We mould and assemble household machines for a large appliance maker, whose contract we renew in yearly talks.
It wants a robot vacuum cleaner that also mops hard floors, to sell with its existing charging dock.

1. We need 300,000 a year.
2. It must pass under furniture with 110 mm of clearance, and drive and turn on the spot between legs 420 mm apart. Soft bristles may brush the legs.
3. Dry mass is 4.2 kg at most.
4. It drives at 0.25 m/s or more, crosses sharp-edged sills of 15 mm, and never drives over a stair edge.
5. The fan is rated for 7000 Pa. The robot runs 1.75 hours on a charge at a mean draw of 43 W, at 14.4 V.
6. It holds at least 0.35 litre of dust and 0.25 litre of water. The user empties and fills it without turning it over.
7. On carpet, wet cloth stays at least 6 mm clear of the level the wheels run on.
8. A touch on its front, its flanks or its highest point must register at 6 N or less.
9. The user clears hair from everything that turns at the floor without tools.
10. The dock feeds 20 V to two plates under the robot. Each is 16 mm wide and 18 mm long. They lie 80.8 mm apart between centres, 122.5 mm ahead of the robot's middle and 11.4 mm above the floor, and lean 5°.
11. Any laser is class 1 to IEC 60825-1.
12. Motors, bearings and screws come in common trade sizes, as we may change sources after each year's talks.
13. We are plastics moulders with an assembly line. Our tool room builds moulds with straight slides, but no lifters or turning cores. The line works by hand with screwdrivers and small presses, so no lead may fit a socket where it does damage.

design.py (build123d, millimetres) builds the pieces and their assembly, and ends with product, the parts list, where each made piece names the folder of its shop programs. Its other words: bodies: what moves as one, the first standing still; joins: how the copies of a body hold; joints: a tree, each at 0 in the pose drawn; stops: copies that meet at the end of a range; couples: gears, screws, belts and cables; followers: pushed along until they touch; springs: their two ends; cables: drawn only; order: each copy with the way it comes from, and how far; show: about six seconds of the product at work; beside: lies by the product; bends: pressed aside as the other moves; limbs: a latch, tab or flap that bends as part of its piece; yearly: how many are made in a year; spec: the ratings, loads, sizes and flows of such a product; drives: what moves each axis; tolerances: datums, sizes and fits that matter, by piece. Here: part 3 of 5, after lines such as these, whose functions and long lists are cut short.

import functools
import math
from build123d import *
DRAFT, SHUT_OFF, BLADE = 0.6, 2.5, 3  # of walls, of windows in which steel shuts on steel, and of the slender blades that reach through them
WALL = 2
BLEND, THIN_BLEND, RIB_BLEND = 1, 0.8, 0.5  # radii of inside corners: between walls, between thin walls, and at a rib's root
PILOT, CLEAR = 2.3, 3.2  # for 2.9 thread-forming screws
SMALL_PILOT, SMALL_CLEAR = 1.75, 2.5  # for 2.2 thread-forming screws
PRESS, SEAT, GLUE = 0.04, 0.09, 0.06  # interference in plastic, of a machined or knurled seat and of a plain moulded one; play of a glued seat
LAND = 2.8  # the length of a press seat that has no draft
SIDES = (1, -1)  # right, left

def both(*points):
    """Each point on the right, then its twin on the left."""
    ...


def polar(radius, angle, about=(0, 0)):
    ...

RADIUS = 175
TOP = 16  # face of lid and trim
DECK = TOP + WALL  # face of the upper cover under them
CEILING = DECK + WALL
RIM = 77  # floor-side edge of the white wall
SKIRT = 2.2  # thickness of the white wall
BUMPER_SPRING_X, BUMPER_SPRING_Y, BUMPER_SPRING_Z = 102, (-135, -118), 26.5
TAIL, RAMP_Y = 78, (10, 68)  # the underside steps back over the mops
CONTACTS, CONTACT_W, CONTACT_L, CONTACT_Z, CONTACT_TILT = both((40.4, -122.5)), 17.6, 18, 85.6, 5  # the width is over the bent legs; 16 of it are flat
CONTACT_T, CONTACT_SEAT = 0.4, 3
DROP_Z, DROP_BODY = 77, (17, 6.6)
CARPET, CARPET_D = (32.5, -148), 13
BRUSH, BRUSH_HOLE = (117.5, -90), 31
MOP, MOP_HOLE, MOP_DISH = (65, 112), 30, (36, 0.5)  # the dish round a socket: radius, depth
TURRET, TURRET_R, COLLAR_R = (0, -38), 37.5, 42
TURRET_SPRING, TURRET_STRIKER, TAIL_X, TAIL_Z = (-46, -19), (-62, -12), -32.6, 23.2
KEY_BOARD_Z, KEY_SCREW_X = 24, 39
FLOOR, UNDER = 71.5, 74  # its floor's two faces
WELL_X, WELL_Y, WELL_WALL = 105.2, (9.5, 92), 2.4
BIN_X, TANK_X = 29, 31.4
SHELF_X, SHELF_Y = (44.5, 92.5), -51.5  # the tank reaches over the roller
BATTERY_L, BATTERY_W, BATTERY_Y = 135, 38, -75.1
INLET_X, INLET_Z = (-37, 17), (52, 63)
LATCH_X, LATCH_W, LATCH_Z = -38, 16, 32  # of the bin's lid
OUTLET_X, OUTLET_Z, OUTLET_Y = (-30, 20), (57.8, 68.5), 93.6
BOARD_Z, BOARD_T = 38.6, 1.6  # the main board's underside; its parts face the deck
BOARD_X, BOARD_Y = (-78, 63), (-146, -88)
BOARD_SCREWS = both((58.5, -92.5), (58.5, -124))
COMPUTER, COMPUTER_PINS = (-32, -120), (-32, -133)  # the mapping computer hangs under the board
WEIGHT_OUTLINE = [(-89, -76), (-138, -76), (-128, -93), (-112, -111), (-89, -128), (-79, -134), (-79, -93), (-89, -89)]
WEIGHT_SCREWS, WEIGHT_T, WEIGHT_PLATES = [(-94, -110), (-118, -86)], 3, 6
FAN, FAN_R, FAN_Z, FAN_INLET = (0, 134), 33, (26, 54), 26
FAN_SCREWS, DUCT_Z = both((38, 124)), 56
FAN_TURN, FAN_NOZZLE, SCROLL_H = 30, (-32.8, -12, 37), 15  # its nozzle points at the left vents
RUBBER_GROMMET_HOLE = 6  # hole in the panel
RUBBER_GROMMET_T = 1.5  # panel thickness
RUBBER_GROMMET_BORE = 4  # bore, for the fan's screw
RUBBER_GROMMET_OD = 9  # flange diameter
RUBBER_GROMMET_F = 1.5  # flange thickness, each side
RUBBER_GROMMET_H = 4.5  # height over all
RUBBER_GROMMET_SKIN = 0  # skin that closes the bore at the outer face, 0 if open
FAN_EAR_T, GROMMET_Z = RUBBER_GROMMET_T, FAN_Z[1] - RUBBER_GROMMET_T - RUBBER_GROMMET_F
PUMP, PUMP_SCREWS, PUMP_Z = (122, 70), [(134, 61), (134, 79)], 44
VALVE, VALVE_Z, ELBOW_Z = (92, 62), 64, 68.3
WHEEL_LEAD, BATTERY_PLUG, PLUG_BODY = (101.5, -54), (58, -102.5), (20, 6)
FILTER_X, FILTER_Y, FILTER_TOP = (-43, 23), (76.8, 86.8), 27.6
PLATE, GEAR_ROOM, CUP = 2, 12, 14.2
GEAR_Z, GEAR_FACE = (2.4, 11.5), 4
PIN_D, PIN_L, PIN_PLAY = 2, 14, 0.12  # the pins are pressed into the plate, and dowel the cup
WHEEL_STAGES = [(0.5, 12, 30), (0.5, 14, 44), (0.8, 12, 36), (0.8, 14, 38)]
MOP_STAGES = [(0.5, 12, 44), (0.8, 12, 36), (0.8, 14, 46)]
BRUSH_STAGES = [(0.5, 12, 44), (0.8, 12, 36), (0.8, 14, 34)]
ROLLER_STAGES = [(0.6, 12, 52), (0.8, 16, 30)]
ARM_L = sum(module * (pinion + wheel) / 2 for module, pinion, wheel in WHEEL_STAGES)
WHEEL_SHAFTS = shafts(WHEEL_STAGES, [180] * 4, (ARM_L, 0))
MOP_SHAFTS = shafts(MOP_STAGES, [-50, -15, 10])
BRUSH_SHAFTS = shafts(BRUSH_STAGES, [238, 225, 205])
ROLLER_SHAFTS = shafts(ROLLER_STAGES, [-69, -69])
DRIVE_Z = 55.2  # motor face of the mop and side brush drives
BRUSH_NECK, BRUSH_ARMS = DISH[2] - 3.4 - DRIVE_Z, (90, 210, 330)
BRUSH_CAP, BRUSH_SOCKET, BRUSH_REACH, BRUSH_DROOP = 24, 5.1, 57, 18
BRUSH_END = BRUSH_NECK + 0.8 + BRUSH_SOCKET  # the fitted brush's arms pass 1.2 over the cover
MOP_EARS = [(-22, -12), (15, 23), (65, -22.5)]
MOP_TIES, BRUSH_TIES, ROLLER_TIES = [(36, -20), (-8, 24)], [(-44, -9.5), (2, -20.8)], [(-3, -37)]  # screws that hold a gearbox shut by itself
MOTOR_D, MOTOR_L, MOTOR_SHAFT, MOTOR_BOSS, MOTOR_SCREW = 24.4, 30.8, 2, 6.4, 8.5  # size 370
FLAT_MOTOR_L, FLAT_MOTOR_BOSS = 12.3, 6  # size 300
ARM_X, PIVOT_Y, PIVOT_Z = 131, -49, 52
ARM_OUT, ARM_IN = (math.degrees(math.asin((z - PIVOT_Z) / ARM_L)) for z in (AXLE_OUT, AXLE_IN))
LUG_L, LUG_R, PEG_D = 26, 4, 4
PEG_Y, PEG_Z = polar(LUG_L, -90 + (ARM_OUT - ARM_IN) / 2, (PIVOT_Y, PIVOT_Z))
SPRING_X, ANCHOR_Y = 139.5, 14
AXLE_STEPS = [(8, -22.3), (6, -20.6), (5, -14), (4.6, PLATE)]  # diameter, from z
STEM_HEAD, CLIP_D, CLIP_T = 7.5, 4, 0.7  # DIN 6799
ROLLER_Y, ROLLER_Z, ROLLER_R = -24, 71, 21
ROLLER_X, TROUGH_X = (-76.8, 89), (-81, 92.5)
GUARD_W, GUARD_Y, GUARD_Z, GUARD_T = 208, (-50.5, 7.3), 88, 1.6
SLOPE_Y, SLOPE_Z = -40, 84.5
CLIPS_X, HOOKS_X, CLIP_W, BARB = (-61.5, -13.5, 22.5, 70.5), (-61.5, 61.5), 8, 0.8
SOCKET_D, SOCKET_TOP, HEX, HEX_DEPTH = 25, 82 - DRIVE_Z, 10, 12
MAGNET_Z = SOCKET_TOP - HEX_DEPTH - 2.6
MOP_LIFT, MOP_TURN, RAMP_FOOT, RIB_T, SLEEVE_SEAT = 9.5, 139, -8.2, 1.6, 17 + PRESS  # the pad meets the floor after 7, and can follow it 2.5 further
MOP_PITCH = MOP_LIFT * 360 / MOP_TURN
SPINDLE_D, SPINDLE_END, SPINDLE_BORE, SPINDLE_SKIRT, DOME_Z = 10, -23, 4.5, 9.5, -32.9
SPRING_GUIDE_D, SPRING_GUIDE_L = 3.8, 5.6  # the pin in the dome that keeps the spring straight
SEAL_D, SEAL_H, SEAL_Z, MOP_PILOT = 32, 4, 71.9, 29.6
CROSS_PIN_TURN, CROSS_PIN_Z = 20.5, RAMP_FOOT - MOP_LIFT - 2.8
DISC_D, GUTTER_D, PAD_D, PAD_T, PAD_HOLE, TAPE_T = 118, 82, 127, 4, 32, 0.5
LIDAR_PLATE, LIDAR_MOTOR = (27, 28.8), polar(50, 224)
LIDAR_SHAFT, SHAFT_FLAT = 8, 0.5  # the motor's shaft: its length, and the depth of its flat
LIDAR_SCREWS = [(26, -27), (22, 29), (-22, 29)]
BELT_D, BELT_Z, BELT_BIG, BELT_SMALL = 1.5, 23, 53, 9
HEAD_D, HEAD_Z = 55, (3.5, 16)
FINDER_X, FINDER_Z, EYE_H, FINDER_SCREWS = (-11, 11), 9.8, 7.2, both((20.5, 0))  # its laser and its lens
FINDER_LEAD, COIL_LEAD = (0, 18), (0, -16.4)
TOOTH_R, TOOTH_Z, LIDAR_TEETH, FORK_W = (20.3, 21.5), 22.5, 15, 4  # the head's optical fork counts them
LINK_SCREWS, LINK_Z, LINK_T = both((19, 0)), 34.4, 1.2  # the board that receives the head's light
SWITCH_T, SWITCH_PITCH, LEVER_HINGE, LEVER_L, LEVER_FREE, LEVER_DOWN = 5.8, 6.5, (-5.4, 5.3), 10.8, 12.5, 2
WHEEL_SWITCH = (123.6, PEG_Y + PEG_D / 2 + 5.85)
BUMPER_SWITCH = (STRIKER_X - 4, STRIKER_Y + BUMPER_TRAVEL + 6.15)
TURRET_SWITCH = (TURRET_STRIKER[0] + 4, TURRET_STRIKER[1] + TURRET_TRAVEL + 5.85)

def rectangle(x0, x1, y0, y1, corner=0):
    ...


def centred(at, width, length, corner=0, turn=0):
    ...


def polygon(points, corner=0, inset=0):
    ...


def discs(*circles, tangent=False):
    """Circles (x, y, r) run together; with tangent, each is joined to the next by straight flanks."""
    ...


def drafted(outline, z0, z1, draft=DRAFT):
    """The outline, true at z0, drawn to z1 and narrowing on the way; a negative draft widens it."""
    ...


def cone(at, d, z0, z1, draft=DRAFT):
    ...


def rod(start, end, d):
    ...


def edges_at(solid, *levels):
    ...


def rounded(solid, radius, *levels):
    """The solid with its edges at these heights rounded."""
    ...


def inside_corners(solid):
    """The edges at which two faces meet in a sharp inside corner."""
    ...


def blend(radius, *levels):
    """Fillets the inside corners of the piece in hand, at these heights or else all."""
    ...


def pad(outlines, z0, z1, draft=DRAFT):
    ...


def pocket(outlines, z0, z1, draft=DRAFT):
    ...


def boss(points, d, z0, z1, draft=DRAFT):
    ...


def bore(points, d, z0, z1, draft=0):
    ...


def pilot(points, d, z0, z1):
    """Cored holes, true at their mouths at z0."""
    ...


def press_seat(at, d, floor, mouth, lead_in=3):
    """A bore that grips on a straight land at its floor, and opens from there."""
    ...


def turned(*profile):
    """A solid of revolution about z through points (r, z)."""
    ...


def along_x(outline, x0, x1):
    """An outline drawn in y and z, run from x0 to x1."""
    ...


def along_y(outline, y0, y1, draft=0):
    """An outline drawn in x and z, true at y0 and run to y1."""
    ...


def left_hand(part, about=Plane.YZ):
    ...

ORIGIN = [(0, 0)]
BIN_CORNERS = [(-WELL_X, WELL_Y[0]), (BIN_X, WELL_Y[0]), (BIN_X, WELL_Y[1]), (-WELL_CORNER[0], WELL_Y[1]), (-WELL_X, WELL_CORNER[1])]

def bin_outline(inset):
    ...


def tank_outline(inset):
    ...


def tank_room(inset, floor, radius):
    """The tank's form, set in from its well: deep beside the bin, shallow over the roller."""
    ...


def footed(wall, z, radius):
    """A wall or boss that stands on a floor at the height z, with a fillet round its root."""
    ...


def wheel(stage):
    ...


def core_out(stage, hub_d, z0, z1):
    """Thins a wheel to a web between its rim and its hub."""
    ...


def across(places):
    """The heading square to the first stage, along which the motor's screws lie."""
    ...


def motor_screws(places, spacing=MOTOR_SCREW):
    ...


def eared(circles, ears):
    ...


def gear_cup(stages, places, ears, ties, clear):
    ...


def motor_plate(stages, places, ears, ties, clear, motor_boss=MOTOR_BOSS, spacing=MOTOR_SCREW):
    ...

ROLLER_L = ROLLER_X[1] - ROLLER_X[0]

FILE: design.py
def make_brush_gear():
    """Its shaft ends in the square that the side brush snaps onto."""
    neck, top = BRUSH_NECK + 0.2, BRUSH_END
    with BuildPart() as gear:
        pad(wheel(BRUSH_STAGES[2]), GEAR_Z[1] - 4.5, GEAR_Z[1], 0)
        core_out(BRUSH_STAGES[2], 7.4, GEAR_Z[1] - 4.5, GEAR_Z[1] - 2.2)
        boss(ORIGIN, 7.4, GEAR_Z[1] - 4.5, PLATE + 0.2, 1)
        boss(ORIGIN, 6, PLATE + 0.2, -0.8, 0)
        boss(ORIGIN, 10.6, GEAR_Z[1], GEAR_ROOM - 0.2, 0)
        boss(ORIGIN, 7.96, GEAR_Z[1], neck, 0.52)
        pad(centred((0, 0), 5.6, 5.6, 0.6), neck, top, 1)
        pocket([rectangle(-4, 4, side * 2.35, side * 4) for side in SIDES], top - BRUSH_SOCKET + 0.1, top - BRUSH_SOCKET + 1.5, 0)  # notches for the side brush's fingers
        bore(ORIGIN, 1.8, top, top - 9, DRAFT)
        bore(ORIGIN, 3.4, -0.8, top - 10.5, DRAFT)
    return gear.part


# ---- Mop drives, about the spindle but for the spindle's socket

@functools.cache
def make_right_mop_case():
    with BuildPart() as case:
        add(gear_cup(MOP_STAGES, MOP_SHAFTS, MOP_EARS, MOP_TIES, CLEAR))
        boss(ORIGIN, MOP_PILOT, CUP, SEAL_Z - DRIVE_Z - 0.2, 0)  # centres it under the seal
        bore(ORIGIN, SOCKET_D + 1.4, GEAR_ROOM, SEAL_Z - DRIVE_Z, DRAFT)
    return case.part


def make_left_mop_case():
    return left_hand(make_right_mop_case())


@functools.cache
def make_right_mop_plate():
    """Its tower holds two 6803 bearings, and its dome the spring."""
    seat = PLATE - 10
    with BuildPart() as plate:
        add(motor_plate(MOP_STAGES, MOP_SHAFTS, MOP_EARS, MOP_TIES, CLEAR))
        add(footed(cone((0, 0), 30, 0, seat - 1.8, 1), 0, BLEND))
        add(rounded(cone((0, 0), 25.6, seat - 1.8, DOME_Z - 1.8, 5), THIN_BLEND + 1.4, DOME_Z - 1.8))
        press_seat(ORIGIN[0], 26 - SEAT - 0.01, seat, seat + 5, DRAFT)
        press_seat(ORIGIN[0], 26 - SEAT + 0.02, seat + 5, PLATE)
        bore(ORIGIN, 22.6, seat, DOME_Z, 5)
        blend(THIN_BLEND, DOME_Z, seat - 1.8)
        boss(ORIGIN, SPRING_GUIDE_D, DOME_Z, DOME_Z + SPRING_GUIDE_L, 1)
    return plate.part


def make_left_mop_plate():
    return left_hand(make_right_mop_plate())


@functools.cache
def make_right_mop_sleeve():
    """The last gear. Two ramps on its end lift the spindle's cross pin, and the rib between them carries it round."""
    d, rise = SLEEVE_SEAT, MOP_PITCH / 2
    with BuildPart() as sleeve:
        pad(wheel(MOP_STAGES[2]), GEAR_Z[1] - 4.5, GEAR_Z[1], 0)
        core_out(MOP_STAGES[2], 15.4, GEAR_Z[1], SPINDLE_SKIRT - 0.3)
        boss(ORIGIN, 17.8, GEAR_Z[1] - 4.5, PLATE, 1.5)
        boss(ORIGIN, d, PLATE, RAMP_FOOT, 0)
        with BuildPart() as ramps:
            blade = polygon([polar(2, 180), polar(12, 180), polar(17, 135), polar(17, 45), polar(12, 0), polar(2, 0), polar(2, 90)])
            add(Solid.extrude_linear_with_rotation(blade.face().moved(Pos(0, 0, RAMP_FOOT)), (0, 0, RAMP_FOOT), (0, 0, -rise), 180))
            add(drafted(rectangle(-20, 20, 0, 20), RAMP_FOOT, SPINDLE_END, 0), mode=Mode.INTERSECT)
            add(drafted(rectangle(-20, 20, -RIB_T / 2, RIB_T / 2), RAMP_FOOT, SPINDLE_END, DRAFT))
            add(ramps.part, rotation=(0, 0, 180))
            add(cone((0, 0), d - 0.3, RAMP_FOOT, SPINDLE_END, 1), mode=Mode.INTERSECT)
        add([cone((0, 0), SPINDLE_D + 0.2, RAMP_FOOT, end, -DRAFT) for end in (GEAR_Z[1], SPINDLE_END)], mode=Mode.SUBTRACT)
    return sleeve.part


def make_left_mop_sleeve():
    return left_hand(make_right_mop_sleeve())


def make_mop_spindle():
    """A hexagon socket takes the mop disc's stem; a magnet is moulded in under its floor, and magnetised afterwards."""
    skirt, shoulder, floor = SPINDLE_SKIRT, GEAR_ROOM - 0.1, SOCKET_TOP - HEX_DEPTH
    with BuildPart() as spindle:
        boss(ORIGIN, SOCKET_D + 0.15, skirt, SOCKET_TOP)
        fillet(spindle.faces().sort_by(Axis.Z)[-1].edges(), 1)
        add(cone((0, 0), SOCKET_D - 3.3, skirt, SOCKET_TOP - 1.8).cut(cone((0, 0), 14.4, shoulder, SOCKET_TOP, -DRAFT)), mode=Mode.SUBTRACT)
        blend(THIN_BLEND, SOCKET_TOP - 1.8)
        boss(ORIGIN, SPINDLE_D + 0.4, shoulder, SPINDLE_END)
        pocket([centred(at, 1, SPINDLE_D) for at in both((SPINDLE_D / 2, 0))], CROSS_PIN_Z + 2, SPINDLE_END, -1)  # flats at the cross hole
        with BuildSketch(mode=Mode.PRIVATE) as socket:
            RegularPolygon(HEX / 2 + 0.2, 6, major_radius=False)
        pocket(socket.sketch, SOCKET_TOP, floor)
        bore(ORIGIN, 6.4, floor, MAGNET_Z)
        bore(ORIGIN, 8, MAGNET_Z, MAGNET_Z + 2)
        bore(ORIGIN, SPINDLE_BORE, SPINDLE_END, MAGNET_Z, -DRAFT)
        add(rod((-SPINDLE_D, 0, CROSS_PIN_Z), (SPINDLE_D, 0, CROSS_PIN_Z), PIN_D - PRESS), mode=Mode.SUBTRACT)
    return spindle.part


def make_mop_disc():
    """Lies on its pad's side. A gutter catches the nozzle's drops, and holes lead them to the pad.."""
    with BuildPart() as disc:
        boss(ORIGIN, DISC_D, 0, 1.8, 0)
        boss(ORIGIN, GUTTER_D + 2.4, 1.8, 3.4, 1)
        bore(ORIGIN, GUTTER_D, 3.4, 1.8, 1)
        bore([polar(GUTTER_D / 2 - 3.6, angle + 22.5) for angle in range(0, 360, 45)], 6, 0, 1.8)
        boss(ORIGIN, 30, 1.8, 3.5, 3)
        with BuildSketch(mode=Mode.PRIVATE) as stem:
            RegularPolygon(HEX / 2, 6, major_radius=False)
        pad(stem.sketch, 3.5, 3.5 + HEX_DEPTH)
        pad([centred(polar(35, angle), 42, 1.2, turn=angle) for angle in range(0, 360, 45)], 1.8, 3.2, 1)
        boss(ORIGIN, PAD_HOLE - 2, 0, -2, 3)  # centres the pad
        bore(ORIGIN, 26.4, -2, 1.7, 3)
        blend(THIN_BLEND, 1.7)
        bore(ORIGIN, 6, 1.7, HEX_DEPTH, DRAFT)
        bore(ORIGIN, 6 + GLUE, 3.5 + HEX_DEPTH, 1.5 + HEX_DEPTH)
    return disc.part


def droop(r):
    """The height of the side brush's arms and tufts, which slope to the floor from the cap's shoulder."""
    return BRUSH_SOCKET + 0.9 + (r - BRUSH_CAP / 2) * math.tan(math.radians(BRUSH_DROOP))


def drooping(outline, thickness):
    """An outline that points along x, cut from a sloping plate."""
    plate = polygon([(x, droop(x) + way * thickness / 2) for x, way in ((0, -1), (2 * BRUSH_REACH, -1), (2 * BRUSH_REACH, 1), (0, 1))])
    return drafted(outline, -5, BRUSH_REACH, 0) & along_y(plate, 10, -10)


def make_bristles():
    with BuildPart() as tuft:
        add(drooping(polygon([(18, -1.1), (29, -1.1), (BRUSH_REACH, -4), (BRUSH_REACH, 4), (29, 1.1), (18, 1.1)]), 1.2))
    return tuft.part


def brush_tufts():
    return [Rot(0, 0, angle) * make_bristles() for angle in BRUSH_ARMS]


def make_side_brush_hub():
    """A cap whose skirt runs in the chassis' ring, a square socket with two sprung fingers, and three arms moulded over the bristle tufts.."""
    r, top = BRUSH_CAP / 2, BRUSH_SOCKET + WALL
    with BuildPart() as hub:
        add([Rot(0, 0, angle) * drooping(rectangle(r - 1.4, 27, -2.3, 2.3), 3) for angle in BRUSH_ARMS])
        add(turned((0, 0), (r - 0.15, 0), (r, droop(r)), (r - 0.8, top), (0, top)))
        add(cone((0, 0), BRUSH_CAP - 3.4, 0, BRUSH_SOCKET, 1).cut(cone((0, 0), 10, 0, BRUSH_SOCKET, -1)), mode=Mode.SUBTRACT)
        blend(THIN_BLEND, BRUSH_SOCKET)
        add(brush_tufts(), mode=Mode.SUBTRACT)
        pocket(centred((0, 0), 5.8, 5.8, 0.6), 0, BRUSH_SOCKET, 1)
        pocket([rectangle(-2.7, 2.7, side * 2.4, side * 6.2) for side in SIDES], 0, BRUSH_SOCKET, 0)  # room for the fingers, which catch the shaft's notches
        finger = [(2.95, 0), (2.9, 0.2), (2.5, 0.8), (2.5, 1.1), (2.82, 1.42), (2.82, BRUSH_SOCKET + 0.1), (4.5, BRUSH_SOCKET + 0.1), (3.65, BRUSH_SOCKET - 0.7), (3.6, 0)]
        add([along_x(polygon([(side * y, z) for y, z in finger]), -1.7, 1.7) for side in SIDES])
        pocket([rectangle(-1.7, 1.7, side * 1.2, side * 2.82) for side in SIDES], BRUSH_SOCKET, top + 1, -BLADE)  # windows through which the barbs are formed
    return hub.part


# ---- Lidar, about the turret's axis

def make_lidar_base():
    low, high = LIDAR_PLATE
    with BuildPart() as base:
        pad([eared([(0, 0, 31.5)], LIDAR_SCREWS), discs((0, 0, 12), (*LIDAR_MOTOR, 13), tangent=True)], low, high, 0)
        boss(ORIGIN, 29.6, high, low + 6.2, 1)
        blend(THIN_BLEND, high)
        press_seat(ORIGIN[0], 26 - SEAT, low + 5, low)
        bore(ORIGIN, 23, low + 5, low + 7, 3)
        bore([LIDAR_MOTOR], FLAT_MOTOR_BOSS + 0.1, low, high)
        bore(motor_screws([LIDAR_MOTOR, (0, 0)]), 2.2, low, high)
        bore(LIDAR_SCREWS, CLEAR, low, high)
        bore([COIL_LEAD], 3, low, high + THIN_BLEND)
        pitch = 360 / LIDAR_TEETH
        pad([centred(polar(sum(TOOTH_R) / 2, k * pitch), TOOTH_R[1] - TOOTH_R[0], 4.4 if k else 2.2, turn=k * pitch) for k in range(LIDAR_TEETH)], low, TOOTH_Z)  # the narrow one marks zero
        blend(RIB_BLEND, low)
        boss(LINK_SCREWS, 4.8, high, LINK_Z, 1)
        pilot(LINK_SCREWS, SMALL_PILOT, LINK_Z, low + 1)
    return base.part


def belt_groove(d):
    """A vee of 60 degrees, in which the cord's middle runs at diameter d."""
    r = d / 2
    return turned((r - 0.9, BELT_Z - 0.35), (r + 2, BELT_Z - 2.02), (r + 2, BELT_Z + 2.02), (r - 0.9, BELT_Z + 0.35))


def make_lidar_rotor():
    deck, low = HEAD_Z[1], LIDAR_PLATE[0]
    with BuildPart() as rotor:
        boss(ORIGIN, HEAD_D, deck, BELT_Z + 2.6, DRAFT)
        bore(ORIGIN, HEAD_D - 6.4, BELT_Z + 2.6, deck + 1.8, DRAFT)
        add(belt_groove(BELT_BIG), mode=Mode.SUBTRACT)
        boss(ORIGIN, HEAD_D - 3.6, deck, deck - 1.2, 0)  # spigot for the hood
        bore(ORIGIN, HEAD_D - 6.4, deck, deck - 1.2)
        boss(ORIGIN, 19.4, low, deck + 1.8, -1.5)
        blend(THIN_BLEND, deck + 1.8)
        boss(ORIGIN, 17 + SEAT, low, low + LAND, 0)
        boss(ORIGIN, 17 + SEAT, low + LAND, low + 5, 3)
        bore(ORIGIN, 14.2, low + 5, deck, -DRAFT)
        bore([FINDER_LEAD], 4, deck, deck + 1.8)
        pocket(rectangle(-FORK_W / 2 - 0.15, FORK_W / 2 + 0.15, -TOOTH_R[1] - 2.45, -TOOTH_R[0] + 2.45), deck, deck + 1.8 + THIN_BLEND, 0)  # for the optical fork
        bore(FINDER_SCREWS, SMALL_CLEAR, deck, deck + 1.8)
    return rotor.part


def hood_window():
    sector = polygon([polar(r, angle - 90) for r, angle in ((20, -35), (20, 35), (HEAD_D, 35), (HEAD_D, -35))])
    return drafted(sector, FINDER_Z - EYE_H / 2, FINDER_Z + EYE_H / 2, 0)


def make_lidar_hood():
    top, deck = HEAD_Z
    with BuildPart() as hood:
        boss(ORIGIN, HEAD_D, deck, top, 1)
        fillet(hood.faces().sort_by(Axis.Z)[0].edges(), 1.2)
        bore(ORIGIN, HEAD_D - 3.2, deck, deck - 1.3)
        bore(ORIGIN, HEAD_D - 3.2, deck - 1.3, top + 1.4, 1.2)
        blend(THIN_BLEND, top + 1.4)
        add(hood_window(), mode=Mode.SUBTRACT)
        boss(FINDER_SCREWS, 4.8, top + 1.4, deck - 1.6, 1)  # two screws draw hood and range finder to the rotor
        pilot(FINDER_SCREWS, SMALL_PILOT, deck - 1.6, top + 1.6)
    return hood.part


def shaft_flat():
    return rectangle(MOTOR_SHAFT / 2 - SHAFT_FLAT, MOTOR_SHAFT, -MOTOR_SHAFT, MOTOR_SHAFT)


def make_lidar_pulley():
    """Keyed on the shaft's flat, and shut in between the deck and the motor's screws."""
    with BuildPart() as pulley:
        boss(ORIGIN, BELT_SMALL + 1.6, BELT_Z - 2.1, BELT_Z + 2.1, 0)
        add(belt_groove(BELT_SMALL), mode=Mode.SUBTRACT)
        with BuildSketch(mode=Mode.PRIVATE) as hole:
            Circle((MOTOR_SHAFT - PRESS) / 2)
            add(shaft_flat(), mode=Mode.SUBTRACT)
        pocket(hole.sketch, 0, FLOOR, 0)
    return pulley.part


# ---- Bin, tank and fan duct

PLAY, THIN = 0.4, 1.8  # round bin and tank in their wells; their walls
VESSEL_TOP = DECK + 0.4
FILLER = (75, 40)
FLARE = (FLOOR - CEILING) * math.tan(math.radians(DRAFT))
MOUTH = PLAY + THIN - FLARE  # how far a vessel's mouth lies inside its well's outline
CATCHES, CATCH_W, CATCH_Z, CATCH_Y = (-30, 12), 10, CEILING + 2, WELL_Y[1] - MOUTH  # hooks under the rear wall
LATCH_Y = WELL_Y[0] + PLAY - FLARE - 1.1  # the inner face of the lid's latch
LID_SEAL_Z, LID_SEAL_W, LID_SEAL_GAP = FILTER_TOP - 3.1, 3, 2.1
LID_SEAL_INSET = MOUTH + LID_SEAL_GAP + 0.5
FLAP_Y, FLAP_T, FLAP_ROOT, FLAP_OPEN = WELL_Y[0] + PLAY + THIN - 0.2, 0.5, INLET_Z[0] - 2, 70


def bin_windows():
    """Inlet, outlet, and the slots for the lid's hooks."""
    slots = [rectangle(x - CATCH_W / 2 - 0.4, x + CATCH_W / 2 + 0.4, CATCH_Z - 0.1, CATCH_Z + 2.1) for x in CATCHES]
    rear = [rectangle(OUTLET_X[0] + 1.5, OUTLET_X[1] - 1.5, OUTLET_Z[0] + 0.7, FLOOR - THIN - 3.4, 2), *slots]
    return [(along_y(rectangle(*INLET_X, *INLET_Z, 3), -20, WELL_Y[0] + 3), "-Y")] + [(along_y(outline, WELL_Y[1] + 30, WELL_Y[1] - 3), "+Y") for outline in rear]

def make_bin():
    floor, rib = FLOOR - THIN, 2.4
    with BuildPart() as box:
        pad(bin_outline(PLAY), FLOOR, CEILING, -DRAFT)
        chamfer(box.faces().sort_by(Axis.Z)[-1].edges(), 1.3)  # rides over bellows and gasket
        pad(rectangle(LATCH_X - LATCH_W / 4, LATCH_X + LATCH_W / 4, LATCH_Y + 0.1, WELL_Y[0] + 1), CEILING, LATCH_Z)  # the latch catches under it
        add(rounded(drafted(bin_outline(PLAY + THIN), floor, DECK, -DRAFT), THIN_BLEND, floor), mode=Mode.SUBTRACT)
        for x, way in zip(FILTER_X, (-1, 1)):  # channels that press the filter to the rear wall
            channel = [(rib, WELL_Y[1] - 1), (rib, FILTER_Y[0] - rib), (-3, FILTER_Y[0] - rib), (-3, FILTER_Y[0]), (0, FILTER_Y[0]), (0, WELL_Y[1] - 1)]
            pad(polygon([(x + way * out, y) for out, y in channel]), floor, FILTER_TOP + 0.4, 0.5)
        fillet([edge for edge in inside_corners(solid()) if (edge @ 0.5).Y > FILTER_Y[0] - 2 * rib and (edge @ 0.5).Z > FILTER_TOP + 1], RIB_BLEND)
        add([window for window, _ in bin_windows()], mode=Mode.SUBTRACT)
    return box.part


def vessel_top(outline, gap, lip):
    """A flat top whose lip stands in the vessel's mouth."""
    with BuildPart() as top:
        pad(outline(PLAY - FLARE), CEILING, VESSEL_TOP, 0)
        pad(outline(MOUTH + gap), CEILING, lip, DRAFT)
        pocket(outline(MOUTH + gap + 1.3), lip, CEILING, DRAFT)
    return top.part


def finger_wells(x, y):
    def wells(grow, mouth, floor):
        return [rounded(drafted(centred((x + way * 10.5, y), 13 + 2 * grow, 24 + 2 * grow, 5 + grow), mouth, floor, 3), THIN_BLEND + grow, floor) for way in SIDES]

    add(wells(THIN, CEILING, CEILING + 9))
    fillet([edge for edge in edges_at(solid(), CEILING) if math.dist((x, y), tuple(edge @ 0.5)[:2]) < 23], THIN_BLEND)
    add(wells(0, VESSEL_TOP, CEILING + 9 - THIN), mode=Mode.SUBTRACT)


def catch_notches():
    """The openings in the bin lid's edge, through which the barbs' tops are formed."""
    def notch(x, width, y0, y1, foot):
        ends = [[rise * math.tan(math.radians(angle)) for angle in (BLADE, DRAFT)] + [foot - rise] for rise in (0, foot - VESSEL_TOP + 1)]
        return Solid.make_loft([rectangle(x - width / 2 - lean, x + width / 2 + lean, y0 - draft, y1 + lean).wire().moved(Pos(0, 0, z)) for lean, draft, z in ends], True)

    return [notch(x, CATCH_W + 0.8, CATCH_Y - 0.15, CATCH_Y + 4, CATCH_Z) for x in CATCHES] + [notch(LATCH_X, LATCH_W / 2 + 0.4, LATCH_Y, LATCH_Y + 1.15, LATCH_Z + 0.1)]


def make_bin_lid():
    """The bin is lifted by it. It swings on two hooks under the rear wall, and a thumb draws its latch off the front wall."""
    with BuildPart() as lid:
        add(vessel_top(bin_outline, LID_SEAL_GAP, FILTER_TOP - 0.1))
        pad(rectangle(FILTER_X[0] + 4, FILTER_X[1] - 4, sum(FILTER_Y) / 2 - 0.8, sum(FILTER_Y) / 2 + 0.8, 0.7), CEILING, FILTER_TOP - 0.1, DRAFT)  # holds the filter down
        blend(RIB_BLEND, CEILING)
        finger_wells(-38, 42)
        ribs = [rectangle(x - 0.7, x + 0.7, WELL_Y[0] + MOUTH + 0.1, WELL_Y[0] + LID_SEAL_INSET) for x in (LATCH_X - 30, LATCH_X + 30)]
        ribs += [rectangle(x + way * (MOUTH + 0.15), x + way * LID_SEAL_INSET, 29.3, 30.7) for x, way in ((-WELL_X, 1), (BIN_X, -1))]
        pad(ribs, CEILING, CATCH_Z + 2, 3)  # centre it, and keep it on its hooks
        barb = [(-LID_SEAL_GAP - 0.5, CEILING), (-0.15, CEILING), (-0.15, CATCH_Z), (BARB, CATCH_Z), (BARB, CATCH_Z + 0.5), (-0.3, CATCH_Z + 2), (-LID_SEAL_GAP - 0.5, CATCH_Z + 2)]
        add([along_x(polygon([(CATCH_Y + out, z) for out, z in barb]), x - CATCH_W / 2, x + CATCH_W / 2) for x in CATCHES])
        arm = [(2, VESSEL_TOP), (2, CEILING), (0.1, CEILING), (0, LATCH_Z + 2.6), (-2.9, LATCH_Z + 6), (-3.6, LATCH_Z + 5), (-1.3, LATCH_Z + 2), (-1.15, VESSEL_TOP)]
        add(along_x(polygon([(LATCH_Y + inward, z) for inward, z in arm]), LATCH_X - LATCH_W / 2, LATCH_X + LATCH_W / 2))
        add(catch_notches(), mode=Mode.SUBTRACT)
        barb = [(-0.5, LATCH_Z + 0.1), (1.05, LATCH_Z + 0.1), (1.05, LATCH_Z + 0.6), (-0.1, LATCH_Z + 2.6), (-0.5, LATCH_Z + 2.6)]
        add(along_x(polygon([(LATCH_Y + inward, z) for inward, z in barb]), LATCH_X - LATCH_W / 4, LATCH_X + LATCH_W / 4))
    return lid.part


def make_bin_seal():
    """A foam ring stretched round the lid's lip, inside the catches' slots."""
    with BuildPart() as seal:
        pad(polygon(BIN_CORNERS, 1, LID_SEAL_INSET - LID_SEAL_W), 0, 3, 0)
        pocket(bin_outline(LID_SEAL_INSET), 0, 3, 0)
    return seal.part


FILTER_FRAME = (FILTER_X[0] + 0.1, FILTER_X[1] - 0.1, FILTER_TOP, FLOOR - THIN)


def filter_opening():
    return [edge + way * 3.4 for edge, way in zip(FILTER_FRAME, (1, -1, 1, -1))]


def make_filter_gasket():
    """A foam frame between the filter and the wall round the bin's outlet."""
    with BuildPart() as gasket:
        pad(rectangle(*FILTER_FRAME, 1), 0, 5, 0)
        pocket(rectangle(*filter_opening(), 1), 0, 5, 0)
    return gasket.part


FLAP = (INLET_X[0] - 3, INLET_X[1] + 3, FLAP_ROOT - 5, INLET_Z[1] + 2.5)


def make_inlet_flap():
    """Hangs inside the bin's inlet. The air stream lifts it; at rest it keeps the dust in."""
    with BuildPart() as flap:
        add(along_y(rectangle(*FLAP, 2), FLAP_Y + FLAP_T, FLAP_Y))
    return flap.part


def make_tank():
    corner = lambda grow: rectangle(VALVE[0] - 8 - grow, WELL_X + 5, VALVE[1] - 7 - grow, WELL_Y[1], 2)
    with BuildPart() as tank:
        add(tank_room(PLAY, 0, THIN))
        pocket(rectangle(0, 2 * WELL_X, 2 * SHELF_Y, 2 * WELL_X), CEILING, TOP, 0)
        add(rounded(drafted(corner(0), FLOOR, VALVE_Z), THIN_BLEND, VALVE_Z), mode=Mode.SUBTRACT)
        with BuildPart(mode=Mode.SUBTRACT):
            add(tank_room(PLAY + THIN, THIN, THIN_BLEND))
            add(rounded(drafted(corner(THIN), FLOOR, VALVE_Z - THIN), THIN, VALVE_Z - THIN), mode=Mode.SUBTRACT)
        blend(RIB_BLEND)
        bore([VALVE], 8, VALVE_Z, VALVE_Z - THIN)
    return tank.part


def make_tank_top():
    recess = lambda grow: discs((*FILLER, 12 + grow), (FILLER[0], FILLER[1] + 21, 7 + grow), tangent=True)
    with BuildPart() as top:
        add(vessel_top(tank_outline, 0.03, CEILING + 3))
        finger_wells(sum(SHELF_X) / 2, -18)
        pad(recess(1.5), CEILING, CEILING + 2.2, 0)
        pocket(recess(0), VESSEL_TOP, CEILING + 0.6, 0)
        bore([FILLER], 16, VESSEL_TOP, CEILING + 3)
    return top.part


def make_tank_plug():
    with BuildPart() as plug:
        add(turned((0, 0), (11.5, 0), (11.5, 2), (8.25, 2), (8.25, 3.8), (8.6, 4.2), (7.6, 6), (6, 6), (6.2, 2), (0, 2)))
        pad(rectangle(-4, 4, 9, 17, 2), 0, 1.2, 0)  # pull tab
        bore(ORIGIN, 0.6, 0, 2)  # lets air in as the pump draws
    return plug.part


def duct_outline(grow):
    with BuildSketch() as outline:
        add(polygon([(OUTLET_X[0] - grow, OUTLET_Y - 3), (OUTLET_X[1] + grow, OUTLET_Y - 3), (OUTLET_X[1] + grow, FAN[1]), (-20 - grow, FAN[1]), (OUTLET_X[0] - grow, FAN[1] - 24)]))
        add(discs((*FAN, 20 + grow)))
    return outline.sketch


def make_fan_duct():
    """Stands on the chassis floor in a bead of sealing glue; its tongue closes the bin well's wall."""
    with BuildPart() as duct:
        pad(duct_outline(1.8), FLOOR, DUCT_Z)
        pad(rectangle(OUTLET_X[0] - 3.7, OUTLET_X[1] + 3.7, OUTLET_Y - 1, OUTLET_Y + 2), FLOOR, CEILING + 0.3)
        pad(centred((0, FAN_SCREWS[0][1]), 2 * FAN_SCREWS[0][0], 1.8), FLOOR, DUCT_Z)
        boss(FAN_SCREWS, 10.8, FLOOR, DUCT_Z)  # hoods over the chassis' screw towers
        blend(THIN_BLEND)
        bore(FAN_SCREWS, 7.2, FLOOR, DUCT_Z + 1.8, DRAFT)
        boss(FAN_SCREWS, 9, DUCT_Z, GROMMET_Z + RUBBER_GROMMET_H, 0)
        add(rounded(drafted(duct_outline(0), FLOOR, DUCT_Z + 1.8), THIN_BLEND, DUCT_Z + 1.8), mode=Mode.SUBTRACT)
        pocket(rectangle(-RADIUS, RADIUS, 0, OUTLET_Y), FLOOR, DECK, 0)
        bore([FAN], FAN_INLET, DUCT_Z, DUCT_Z + 1.8)
        bore(FAN_SCREWS, CLEAR, FAN_Z[1], DUCT_Z + 1.8)
    return duct.part


EXHAUST = Location((*FAN, FAN_Z[1] - SCROLL_H / 2), FAN_TURN) * Location((sum(FAN_NOZZLE[:2]) / 2, FAN_NOZZLE[2], 0), (-90, 0, 0))  # z leaves the blower's nozzle


def rear_wall(press):
    """The room within the rear wall, as seen from the blower's nozzle."""
    return cone((0, 0), 2 * (RADIUS - SKIRT + press), RIM, TOP).moved(EXHAUST.inverse())


def make_exhaust_duct():
    """A rubber funnel: its cuff grips the blower's nozzle, and its lip lies on the rear wall round the left vents."""
    def form(grow):
        cuff = centred((0, 0), FAN_NOZZLE[1] - FAN_NOZZLE[0] - 0.4 + 2 * grow, SCROLL_H - 0.4 + 2 * grow, 1 + grow)
        mouth = rectangle(-14 - grow, 17 + grow, -9.3 - grow, 14.2 + grow, 3 + grow)
        return Solid.make_loft([ring.wire().moved(Pos(0, 0, z)) for ring, z in ((cuff, -6), (cuff, 0.6 - grow / 2), (mouth, 6.6 - grow / 2), (mouth, 22))], True)

    with BuildPart() as duct:
        add(form(1.4))
        add(form(0), mode=Mode.SUBTRACT)
        add(rear_wall(0.3), mode=Mode.INTERSECT)
    return duct.part


def make_fan_seal():
    with BuildPart() as seal:
        boss(ORIGIN, FAN_INLET + 12, 0, 3, 0)
        bore(ORIGIN, FAN_INLET, 0, 3)
    return seal.part


def make_outlet_gasket():
    with BuildPart() as gasket:
        pad(rectangle(OUTLET_X[0] - 3, OUTLET_X[1] + 3, OUTLET_Z[0] - 3.5, FLOOR, 1), 0, 3, 0)
        pocket(rectangle(OUTLET_X[0] + 1, OUTLET_X[1] - 1, *OUTLET_Z, 2), 0, 3, 0)
    return gasket.part


def make_battery_pad():
    with BuildPart() as cushion:
        pad(centred((0, 0), 90, 20, 2), 0, 2.5, 0)
    return cushion.part


# ---- Stampings and boards

CONTACT_LEG_W, CONTACT_TAB = 6, 2.6
CONTACT_DEPTH = CONTACT_SEAT + CONTACT_T + 0.02
CONTACT_LEG = CONTACT_DEPTH - 2 * CONTACT_T + 0.75 * math.pi * CONTACT_T + CONTACT_TAB  # before its tab is bent over


def contact_strip(depth, gap):
    """A plate whose top is z = 0, on a flat ring of strip that is open at the gap."""
    with BuildPart() as contact:
        with BuildSketch(Plane.XZ):
            for inset, mode in ((0, Mode.ADD), (CONTACT_T, Mode.SUBTRACT)):
                add(rectangle(inset - CONTACT_W / 2, CONTACT_W / 2 - inset, inset - depth, -inset, 2 * CONTACT_T - inset), mode=mode)
            add(gap, mode=Mode.SUBTRACT)
        extrude(amount=CONTACT_LEG_W / 2, both=True)
        pad(centred((0, 0), CONTACT_W - 4 * CONTACT_T, CONTACT_L, 0.8), 0, -CONTACT_T, 0)
    return contact.part


def make_charging_contact():
    """Two legs pass through the chassis and are bent over under it; one takes the lead."""
    return contact_strip(CONTACT_DEPTH, centred((0, -CONTACT_DEPTH), CONTACT_W - 4 * CONTACT_T - 2 * CONTACT_TAB, 2))


def make_counterweight():
    with BuildPart() as weight:
        pad(polygon(WEIGHT_OUTLINE, 3), 0, WEIGHT_T, 0)
        bore(WEIGHT_SCREWS, 3.4, 0, WEIGHT_T)
    return weight.part


# The boards lie with their parts toward the deck, so a board's x is the robot's -x.
BOARD_OUTLINE = [(-BOARD_X[1], BOARD_Y[1]), (-BOARD_X[1], BOARD_Y[0]), (-BOARD_X[0] - 12, BOARD_Y[0]), (-BOARD_X[0], BOARD_Y[0] + 8), (-BOARD_X[0], BOARD_Y[1] - 5), (-BOARD_X[0] - 5, BOARD_Y[1])]
KEY_BOARD_W, KEY_BOARD_L = 86, 24


def make_main_board():
    with BuildPart() as board:
        pad(polygon(BOARD_OUTLINE), 0, BOARD_T, 0)
        bore(BOARD_SCREWS, CLEAR, 0, BOARD_T)
    return board.part


def make_key_board():
    with BuildPart() as board:
        pad(centred((0, 0), KEY_BOARD_W, KEY_BOARD_L), 0, BOARD_T, 0)
        bore(both((KEY_SCREW_X, 0)), 2.7, 0, BOARD_T)
    return board.part


# ---- Springs, drawn as tubes of their fitted length. Wire, outside, coils, free length, fitted length:
BALL_D = 5
BALL_Z = SPINDLE_END - 1.07
# A wheel spring is 42 long inside its hooks, and these bear on the far faces of the pegs, 60.7 to 73.3 apart: 11 to 18 N, and 7 N at the loaded tyre.
WHEEL_SPRING = (0.9, 8, 32, 42 - 2 * PEG_D, ANCHOR_Y - PEG_Y - PEG_D)  # both lengths are taken between the pegs
BUMPER_SPRING = (0.45, 5.8, 16, 21.5, BUMPER_SPRING_Y[1] - BUMPER_SPRING_Y[0])
MOP_SPRING = (0.45, 5, 10, 21, BALL_Z - 1.43 - DOME_Z)


def tube(outside, inside, z0, z1):
    with BuildPart() as ring:
        boss(ORIGIN, outside, z0, z1, 0)
        bore(ORIGIN, inside, z0, z1)
    return ring.part


def coil(wire, outside, coils, free, fitted):
    return tube(outside, outside - 2 * wire, 0, fitted)


def make_wheel_spring():
    return coil(*WHEEL_SPRING)


def make_bumper_spring():
    return coil(*BUMPER_SPRING)


def make_mop_spring():
    return coil(*MOP_SPRING)


def make_mop_pad():
    """Microfibre on a loop back: it clings to the disc's hook tape, and peels off for washing. Its edges are overlocked.."""
    return tube(PAD_D, PAD_HOLE, 0, PAD_T)


def make_hook_tape():
    return tube(DISC_D - 2, GUTTER_D + 2, 0, TAPE_T)


# ---- Standard parts

def pan_screw(d, length, head_d, head_h, point):
    with BuildPart() as screw:
        add(turned((0, -length), (max(d / 2 - point, d / 10), -length), (d / 2, point - length), (d / 2, 0), (head_d / 2, 0), (head_d / 2, head_h / 2), (head_d / 3, head_h), (0, head_h)))
        for turn in (0, 90):
            pocket(centred((0, 0), head_d / 2, d / 5, turn=turn), head_h, head_h / 3, 0)
    return screw.part


def tapping_screw(d, length):
    return pan_screw(d, length, *{2.2: (4.2, 1.83), 2.9: (5.5, 2.41)}[d], 0.8 * d)


def chamfered(d, length, edge):
    with BuildPart() as piece:
        boss(ORIGIN, d, 0, length, 0)
        chamfer(piece.edges().filter_by(GeomType.CIRCLE), edge)
    return piece.part


def bearing(inside, split, outside):
    """Inner and outer ring of a ball bearing 5 wide."""
    return tube(split, inside, 0, 5), tube(outside, split + 0.1, 0, 5)


def make_clip():
    with BuildPart() as clip:
        add(tube(9, CLIP_D, 0, CLIP_T))
        pocket(rectangle(0, 5, -1.67, 1.67), 0, CLIP_T, 0)
    return clip.part


def make_ball():
    with BuildPart() as ball:
        Sphere(BALL_D / 2)
    return ball.part



def motor_can(d, length, shaft, pilot, spacing, screw, encoder=False):
    with BuildPart() as can:
        boss(ORIGIN, d, 0, -length, 0)
        chamfer(can.edges().filter_by(GeomType.CIRCLE), 0.5)
        boss(ORIGIN, pilot, 0, 1.6, 0)
        bore(both((spacing, 0)), screw, 0, -3.5)
        if encoder:
            boss(ORIGIN, d - 3, -length, -length - 1.4, 0)  # Hall board
        else:
            pad([centred(at, 2, 0.5) for at in both((d / 2 - 3, 0))], -length, -length - 1.8, 0)  # solder tags
        bore(ORIGIN, shaft + 0.06, 2, -length - 2)
    return can.part


def motor_rotor(length, shaft, reach, encoder=False, flat=False):
    with BuildPart() as rotor:
        boss(ORIGIN, shaft, -length - 1.8 * encoder, reach, 0)
        if encoder:
            boss(ORIGIN, 11, -length - 1.8, -length - 3.4, 0)  # magnet disc
        if flat:
            pocket(shaft_flat(), reach, reach - 5, 0)
    return rotor.part


def make_blower_casing():
    """Draws along its axis from the duct, and blows toward the rear vents."""
    (low, high), (x0, x1, reach) = FAN_Z, FAN_NOZZLE
    scroll = lambda inset: [discs((0, 0, FAN_R - inset)), rectangle(x0 + inset, x1 - inset, 0, reach + inset).moved(Rot(0, 0, FAN_TURN))]
    ears = [(x - FAN[0], y - FAN[1]) for x, y in FAN_SCREWS]
    with BuildPart() as casing:
        pad(scroll(0), high, high - SCROLL_H, 0)
        boss(ORIGIN, 42, high - SCROLL_H, low, 3)
        pad(discs((*ears[0], 5), (0, 0, 14), (*ears[1], 5), tangent=True), high, high - FAN_EAR_T, 0)
        pocket(scroll(1.5), high - 2.4, high - SCROLL_H + 1.5, 0)
        bore(ORIGIN, FAN_INLET, high, high - 3)
        bore(ORIGIN, 3.06, high - 13, low + 2)
        bore(ears, 6, high, high - FAN_EAR_T)
    return casing.part


def make_blower_impeller():
    back = FAN_Z[1] - 13
    with BuildPart() as impeller:
        boss(ORIGIN, 52, back, back + 1.2, 0)
        boss(ORIGIN, 3, FAN_Z[0] + 2.2, back + 5, 0)
        pad([centred(polar(18, angle), 17, 1, turn=angle + 45) for angle in range(0, 360, 40)], back + 1.2, back + 10, 0)
    return impeller.part


def make_mop_seal():
    """Its lip keeps water out, and its drag of 0.06 N m lets the ramps lift the spindle. The garter spring is not drawn"""
    r, lip = SEAL_D / 2 + 0.04, SOCKET_D / 2 - 0.2
    with BuildPart() as seal:
        add(turned((r - 0.3, 0), (r, 0.4), (r, SEAL_H), (r - 1.1, SEAL_H), (r - 1.1, 1), (lip + 1.5, 1), (lip + 1.3, SEAL_H - 0.1), (lip + 0.5, SEAL_H - 0.1), (lip, SEAL_H - 0.5), (lip + 0.8, 2), (lip + 0.8, 0)))
    return seal.part


def make_rubber_grommet_grommet():
    with BuildPart() as grommet:
        with Locations((0, 0, RUBBER_GROMMET_F / 2), (0, 0, -RUBBER_GROMMET_T - RUBBER_GROMMET_F / 2)):
            Cylinder(RUBBER_GROMMET_OD / 2, RUBBER_GROMMET_F)
        fillet(grommet.edges(), 0.4 * RUBBER_GROMMET_F)
        with Locations((0, 0, -RUBBER_GROMMET_T / 2)):
            Cylinder(RUBBER_GROMMET_HOLE / 2, RUBBER_GROMMET_T)  # the groove that the panel sits in
        with Locations((0, 0, RUBBER_GROMMET_F - RUBBER_GROMMET_SKIN)):
            Cylinder(RUBBER_GROMMET_BORE / 2, RUBBER_GROMMET_H - RUBBER_GROMMET_SKIN, align=(Align.CENTER, Align.CENTER, Align.MAX), mode=Mode.SUBTRACT)
        rims = grommet.edges().filter_by(GeomType.CIRCLE).filter_by(lambda e: abs(e.radius - RUBBER_GROMMET_BORE / 2) < 0.01).sort_by(Axis.Z)
        fillet(rims[:1] if RUBBER_GROMMET_SKIN else rims, 0.2 * RUBBER_GROMMET_F)
    return grommet.part


def make_spacer():
    """Takes the screw's force, so that its flange squeezes the grommet by 0.4 only."""
    with BuildPart() as spacer:
        add(turned((1.6, 0), (4, 0), (4, 0.4), (2, 0.4), (2, RUBBER_GROMMET_H), (1.6, RUBBER_GROMMET_H)))
    return spacer.part


def make_light_receiver():
    """A photodiode on the lidar's axis, on a board with its amplifier and two sockets."""
    with BuildPart() as board:
        pad(centred((0, 0), 2 * LINK_SCREWS[0][0] + 6, 12, 1), LINK_Z, LINK_Z + LINK_T, 0)
        boss(ORIGIN, 5, LINK_Z, LINK_Z - 5, 3)
        pad([centred((x, -3.5), 6, 5) for x in (0, 9)], LINK_Z + LINK_T, LINK_Z + LINK_T + 3, 0)
        bore(LINK_SCREWS, SMALL_CLEAR, LINK_Z, LINK_Z + LINK_T)
    return board.part


def make_pump():
    ears = [(x - PUMP[0], y - PUMP[1]) for x, y in PUMP_SCREWS]
    with BuildPart() as pump:
        boss(ORIGIN, 22, PUMP_Z - 4, PUMP_Z + 12, 0)
        boss(ORIGIN, 15.5, PUMP_Z - 4, PUMP_Z - 22, 0)
        pad(eared([(0, 0, 11)], ears), PUMP_Z, PUMP_Z - 2, 0)
        bore(ears, CLEAR, PUMP_Z, PUMP_Z - 2)
    return pump.part


def make_elbow():
    """Its spigot opens the tank's valve."""
    with BuildPart() as elbow:
        boss(ORIGIN, 6, UNDER, FLOOR - 1.2, 0)
        boss(ORIGIN, 7, FLOOR - 1.2, VALVE_Z + 1.2, 0)
        boss(ORIGIN, 4, VALVE_Z + 1.2, VALVE_Z - 3.5, 0)
        add(rod((0, 0, ELBOW_Z), (9, 0, ELBOW_Z), 3))
        bore(ORIGIN, 1.8, ELBOW_Z + 0.9, VALVE_Z - 4)
        add(rod((0, 0, ELBOW_Z), (9, 0, ELBOW_Z), 1.7), mode=Mode.SUBTRACT)
    return elbow.part


def make_tank_valve():
    """Seats in the tank like a grommet, and takes the pick-up tube on its tail."""
    with BuildPart() as valve:
        add(turned((1.7, 1), (5.5, 1), (5.5, 0), (4.25, 0), (4.25, -THIN), (4.6, -THIN - 0.2), (3.2, -5.5), (1.5, -5.5), (1.3, -9), (0.8, -9), (0.8, -4.6), (1.7, -4)))
    return valve.part


def make_battery_socket():
    """Latches into the chassis floor; the battery's plug is in it."""
    width, length = PLUG_BODY[0] - 0.2, PLUG_BODY[1] - 0.2
    with BuildPart() as socket:
        pad(centred((0, 0), width + 2.4, length + 1.6), UNDER, UNDER + 1.2, 0)
        pad(centred((0, 0), width - 3.4, length), FLOOR - 9, UNDER + 4, 0)
        for way in SIDES:
            latch = [(-0.7, FLOOR - 9), (-1.8, FLOOR - 9), (-1.8, FLOOR - 8), (-0.7, FLOOR - 8), (-0.7, FLOOR + 2), (0, FLOOR + 2), (0, FLOOR - 0.05), (0.6, FLOOR - 0.05), (0, FLOOR - 4), (0, FLOOR - 9)]
            add(along_y(polygon([(way * (width / 2 + out), z) for out, z in latch]), 2, -2))
    return socket.part


def make_nozzle():
    with BuildPart() as nozzle:
        add(turned((0.8, TAIL - 0.5), (2, TAIL - 0.5), (2, FLOOR), (3, FLOOR), (3, FLOOR - 1.2), (1.5, FLOOR - 1.2), (1.25, FLOOR - 6), (0.8, FLOOR - 6)))
    return nozzle.part


def make_filter():
    (x0, x1), (y0, y1), (z0, z1) = FILTER_X, FILTER_Y, FILTER_FRAME[2:]
    with BuildPart() as element:
        pad(rectangle(x0 + 0.1, x1 - 0.1, y0 + 0.1, y1 - 0.1), z0, z1, 0)
        chamfer(element.edges(), RIB_BLEND)
        pocket([rectangle(x, x + 2.4, y0, y1) for x in range(x0 + 4, x1 - 4, 4)], z0 + 3.4, z1 - 3.4, 0)
        add([drafted(rectangle(x0 + 1, x1 - 1, y0 + 0.1, y0 + 0.7), z, z + 0.6, 0) for z in range(round(z0) + 8, round(z1) - 4, 5)])
    return element.part


def make_battery():
    with BuildPart() as pack:
        add(along_x(centred((0, BATTERY_W / 2), BATTERY_W, BATTERY_W, 9), -BATTERY_L / 2, BATTERY_L / 2))
    return pack.part


def make_drop_sensor():
    with BuildPart() as sensor:
        pad(centred((0, 0), DROP_BODY[0] - 0.2, DROP_BODY[1] - 0.2), UNDER, FLOOR - 6, 0)
        pad(centred((0, 0), 21, 9, 2), UNDER, DROP_Z, 0)
        boss(both((4, 0)), 4.6, DROP_Z, DROP_Z + 1.4, 25)  # emitter and receiver
    return sensor.part


def make_carpet_sensor():
    with BuildPart() as sensor:
        boss(ORIGIN, CARPET_D - 2, UNDER, FLOOR - 5, 0)
        boss(ORIGIN, CARPET_D, UNDER, UNDER + 7, 0)
        boss(ORIGIN, CARPET_D + 4, UNDER, DROP_Z - 0.2, 0)
        bore(ORIGIN, CARPET_D - 3, UNDER + 7, UNDER + 5, 20)
    return sensor.part


def make_camera():
    """Z points forward, from the bracket's face."""
    with BuildPart() as camera:
        pad(centred((0, 0), 35.6, 16.6, 2.8), -1.8, 1.1, 0)
        pad(centred((0, 0), 37.6, 18.6, 3), -1.8, -3, 0)
        pad(centred((0, 0), 14, 12), -3, -8, 0)
        bore(ORIGIN, 8, 1.1, 0, 30)
        boss(ORIGIN, 4, 0, 0.8, 20)  # lens
    return camera.part


def make_range_finder():
    deck = HEAD_Z[1]
    with BuildPart() as finder:
        pad(rectangle(-17, 17, -12, 14, 2), deck, HEAD_Z[0] + 2.1, 0)
        pad(discs((*FINDER_SCREWS[0], 2.8), (0, 0, 5), (*FINDER_SCREWS[1], 2.8), tangent=True), deck, deck - 1.6, 0)
        add([rod((x, -12, FINDER_Z), (x, -20.5, FINDER_Z), 7) for x in FINDER_X])
        bore(FINDER_SCREWS, SMALL_CLEAR, deck, deck - 1.6)
        boss(ORIGIN, 5, deck, deck + 8, 0)  # its emitter, on the axis
        pad(rectangle(-FORK_W / 2, FORK_W / 2, -TOOTH_R[1] - 2.3, -12), deck, deck - 1.6, 0)  # optical fork
        pad([rectangle(-FORK_W / 2, FORK_W / 2, -r + way * 0.6, -r + way * 2.3) for r, way in zip(TOOTH_R, SIDES)], deck, TOOTH_Z + 3, 0)
    return finder.part


def make_belt():
    big, small = BELT_BIG / 2, BELT_SMALL / 2
    loop = lambda grow: discs((0, 0, big + grow), (*LIDAR_MOTOR, small + grow), tangent=True)
    with BuildPart() as belt:
        path = loop(0).face().outer_wire().moved(Pos(0, 0, BELT_Z))
        with BuildSketch(Plane(path @ 0, z_dir=path % 0)):
            Circle(BELT_D / 2)
        sweep(path=path)
    return belt.part


def make_switch_case():
    with BuildPart() as case:
        pad(rectangle(-6.4, 6.4, -1.5, 5), 0, SWITCH_T, 0)
        pad([centred((x, -3.25), 0.5, 3.5) for x in (-5.08, 0, 5.08)], SWITCH_T / 2 - 0.6, SWITCH_T / 2 + 0.6, 0)  # terminals
        bore(both((SWITCH_PITCH / 2, 0)), 2, 0, SWITCH_T)
        bore([LEVER_HINGE], 1.3, 1.2, SWITCH_T - 1.2)
    return case.part


def make_switch_lever():
    with BuildPart() as lever:
        pad([discs((*LEVER_HINGE, 0.6)), centred(polar(LEVER_L / 2, LEVER_FREE, LEVER_HINGE), LEVER_L, 0.3, turn=LEVER_FREE)], 1.3, SWITCH_T - 1.3, 0)
    return lever.part


def make_computer():
    """A module on a pin header, under its heat sink; z points away from the main board."""
    with BuildPart() as module:
        pad([centred((0, way * (COMPUTER[1] - COMPUTER_PINS[1])), 12, 4) for way in SIDES], 0, 3, 0)
        pad(centred((0, 0), 40, 32, 2), 3, 8, 0)
        pad([centred((x, 0), 1.4, 32) for x in range(-16, 17, 4)], 8, 18, 0)
    return module.part


def make_bush():
    with BuildPart() as bush:
        add(tube(12, 8, 0, 8))
        chamfer(bush.edges().filter_by(GeomType.CIRCLE), 0.4)
    return bush.part


# ---- Places

def frame(origin, z_dir=(0, 0, 1), x_dir=(1, 0, 0)):
    return Plane(origin, x_dir=x_dir, z_dir=z_dir).location


def upright(points, z):
    return [Pos(x, y, z) for x, y in points]


def inverted(points, z):
    return [frame((x, y, z), (0, 0, -1)) for x, y in points]


def within(frames, places):
    return [outer * inner for outer in frames for inner in places]


def facing_front(x, y, z):
    return frame((x, y, z), (0, -1, 0))


ARMS = [frame((side * ARM_X, PIVOT_Y, PIVOT_Z), (side, 0, 0), (0, *polar(1, ARM_OUT))) for side in SIDES]
MOPS = upright(both(MOP), DRIVE_Z)
BRUSH_DRIVE = Pos(*BRUSH, DRIVE_Z)
ROLLER_DRIVE = frame((TROUGH_X[0], ROLLER_Y, ROLLER_Z), (-1, 0, 0), (0, -1, 0))
ROLLER = frame((ROLLER_X[0], ROLLER_Y, ROLLER_Z), (1, 0, 0), (0, 1, 0))
LIDAR = Pos(*TURRET)
LIDAR_DRIVE = LIDAR * Location((*LIDAR_MOTOR, 0), across([LIDAR_MOTOR, (0, 0)]))
LIDAR_CAN = LIDAR_DRIVE * frame((0, 0, LIDAR_PLATE[1]), (0, 0, -1))
SLOPE = math.degrees(math.atan2(GUARD_Z - SLOPE_Z + 1, SLOPE_Y - GUARD_Y[0] + 3))
APRON = Location((0, SLOPE_Y, GUARD_Z), (SLOPE, 0, 0)) * Pos(0, -10.5)
SWITCHES = [frame((side * x, y, z + side * SWITCH_T / 2), (0, 0, -side), (side, 0, 0)) for (x, y), z in ((BUMPER_SWITCH, BUMPER_SPRING_Z), (WHEEL_SWITCH, PEG_Z)) for side in SIDES]
SWITCHES.append(frame((*TURRET_SWITCH, TAIL_Z - SWITCH_T / 2), (0, 0, 1), (-1, 0, 0)))
LOOSE_MOPS, LOOSE_BRUSH = both((70, 236)), Location((0, 288, 0), 180)

# Gear trains: frame, stages, shafts, the body that carries them, and their gears from the motor to the output
TRAINS = {
    "right wheel": (ARMS[0], WHEEL_STAGES, WHEEL_SHAFTS, "right arm", ["Motor pinion-1", "First gear-1", "Second gear-1", "Third gear-1", "Axle gear-1"]),
    "left wheel": (ARMS[1], WHEEL_STAGES, WHEEL_SHAFTS, "left arm", ["Motor pinion-2", "First gear-2", "Second gear-2", "Third gear-2", "Axle gear-2"]),
    "right mop": (MOPS[0], MOP_STAGES, MOP_SHAFTS, "frame", ["Motor pinion-3", "Second gear-3", "Third gear-3", "Right mop sleeve-1"]),
    "left mop": (MOPS[1], MOP_STAGES, [(-x, y) for x, y in MOP_SHAFTS], "frame", ["Motor pinion-4", "Second gear-4", "Third gear-4", "Left mop sleeve-1"]),
    "side brush": (BRUSH_DRIVE, BRUSH_STAGES, BRUSH_SHAFTS, "frame", ["Motor pinion-5", "Second gear-5", "Third gear-5", "Brush gear-1"]),
    "roller": (ROLLER_DRIVE, ROLLER_STAGES, ROLLER_SHAFTS, "roller housing", ["Roller pinion-1", "Roller step gear-1", "Roller drive gear-1"]),
}


def meshed(place, stages, places, carrier, gears):
    """Each gear's place, turned so that the teeth mesh."""
    turns = [0]
    for (_, small, large), (x0, y0), (x1, y1) in reversed(list(zip(stages, places, places[1:]))):
        heading = math.degrees(math.atan2(y0 - y1, x0 - x1))
        turns.insert(0, heading + 180 + 180 / small - (turns[0] - heading) * large / small)
    return {gear: place * Location((*at, 0), turn) for gear, at, turn in zip(gears, places, turns)}


GEARS = {gear: place for train in TRAINS.values() for gear, place in meshed(*train).items()}
OVER = frame((0, 0, sum(GEAR_Z)), (0, 0, -1))  # a gear put in the other way up
MOTORS = [place * Location((*places[0], 0), across(places)) for place, _, places, _, _ in TRAINS.values()]
PINIONS = [GEARS[gears[0]] * Pos(0, 0, GEAR_Z[0] - 0.1 if len(stages) == 4 else GEAR_Z[1] - GEAR_FACE - 0.2) for _, stages, _, _, gears in TRAINS.values()]
GEAR_PINS = [place * Pos(*at) for place, _, places, _, _ in TRAINS.values() for at in places[1:-1]]
AXLES = within(ARMS, [Pos(ARM_L, 0)])
SPINDLES = [place * Rot(0, 0, side * CROSS_PIN_TURN) for side, place in zip(SIDES, MOPS)]
BEARINGS_685 = [*within(AXLES, [Pos(0, 0, PLATE - 5), Pos(0, 0, AXLE_STEPS[2][1])]), ROLLER * Pos(0, 0, ROLLER_L - 5)]
BEARINGS_6803 = [*within(MOPS, [Pos(0, 0, PLATE - 10), Pos(0, 0, PLATE - 5)]), LIDAR * Pos(0, 0, LIDAR_PLATE[0])]
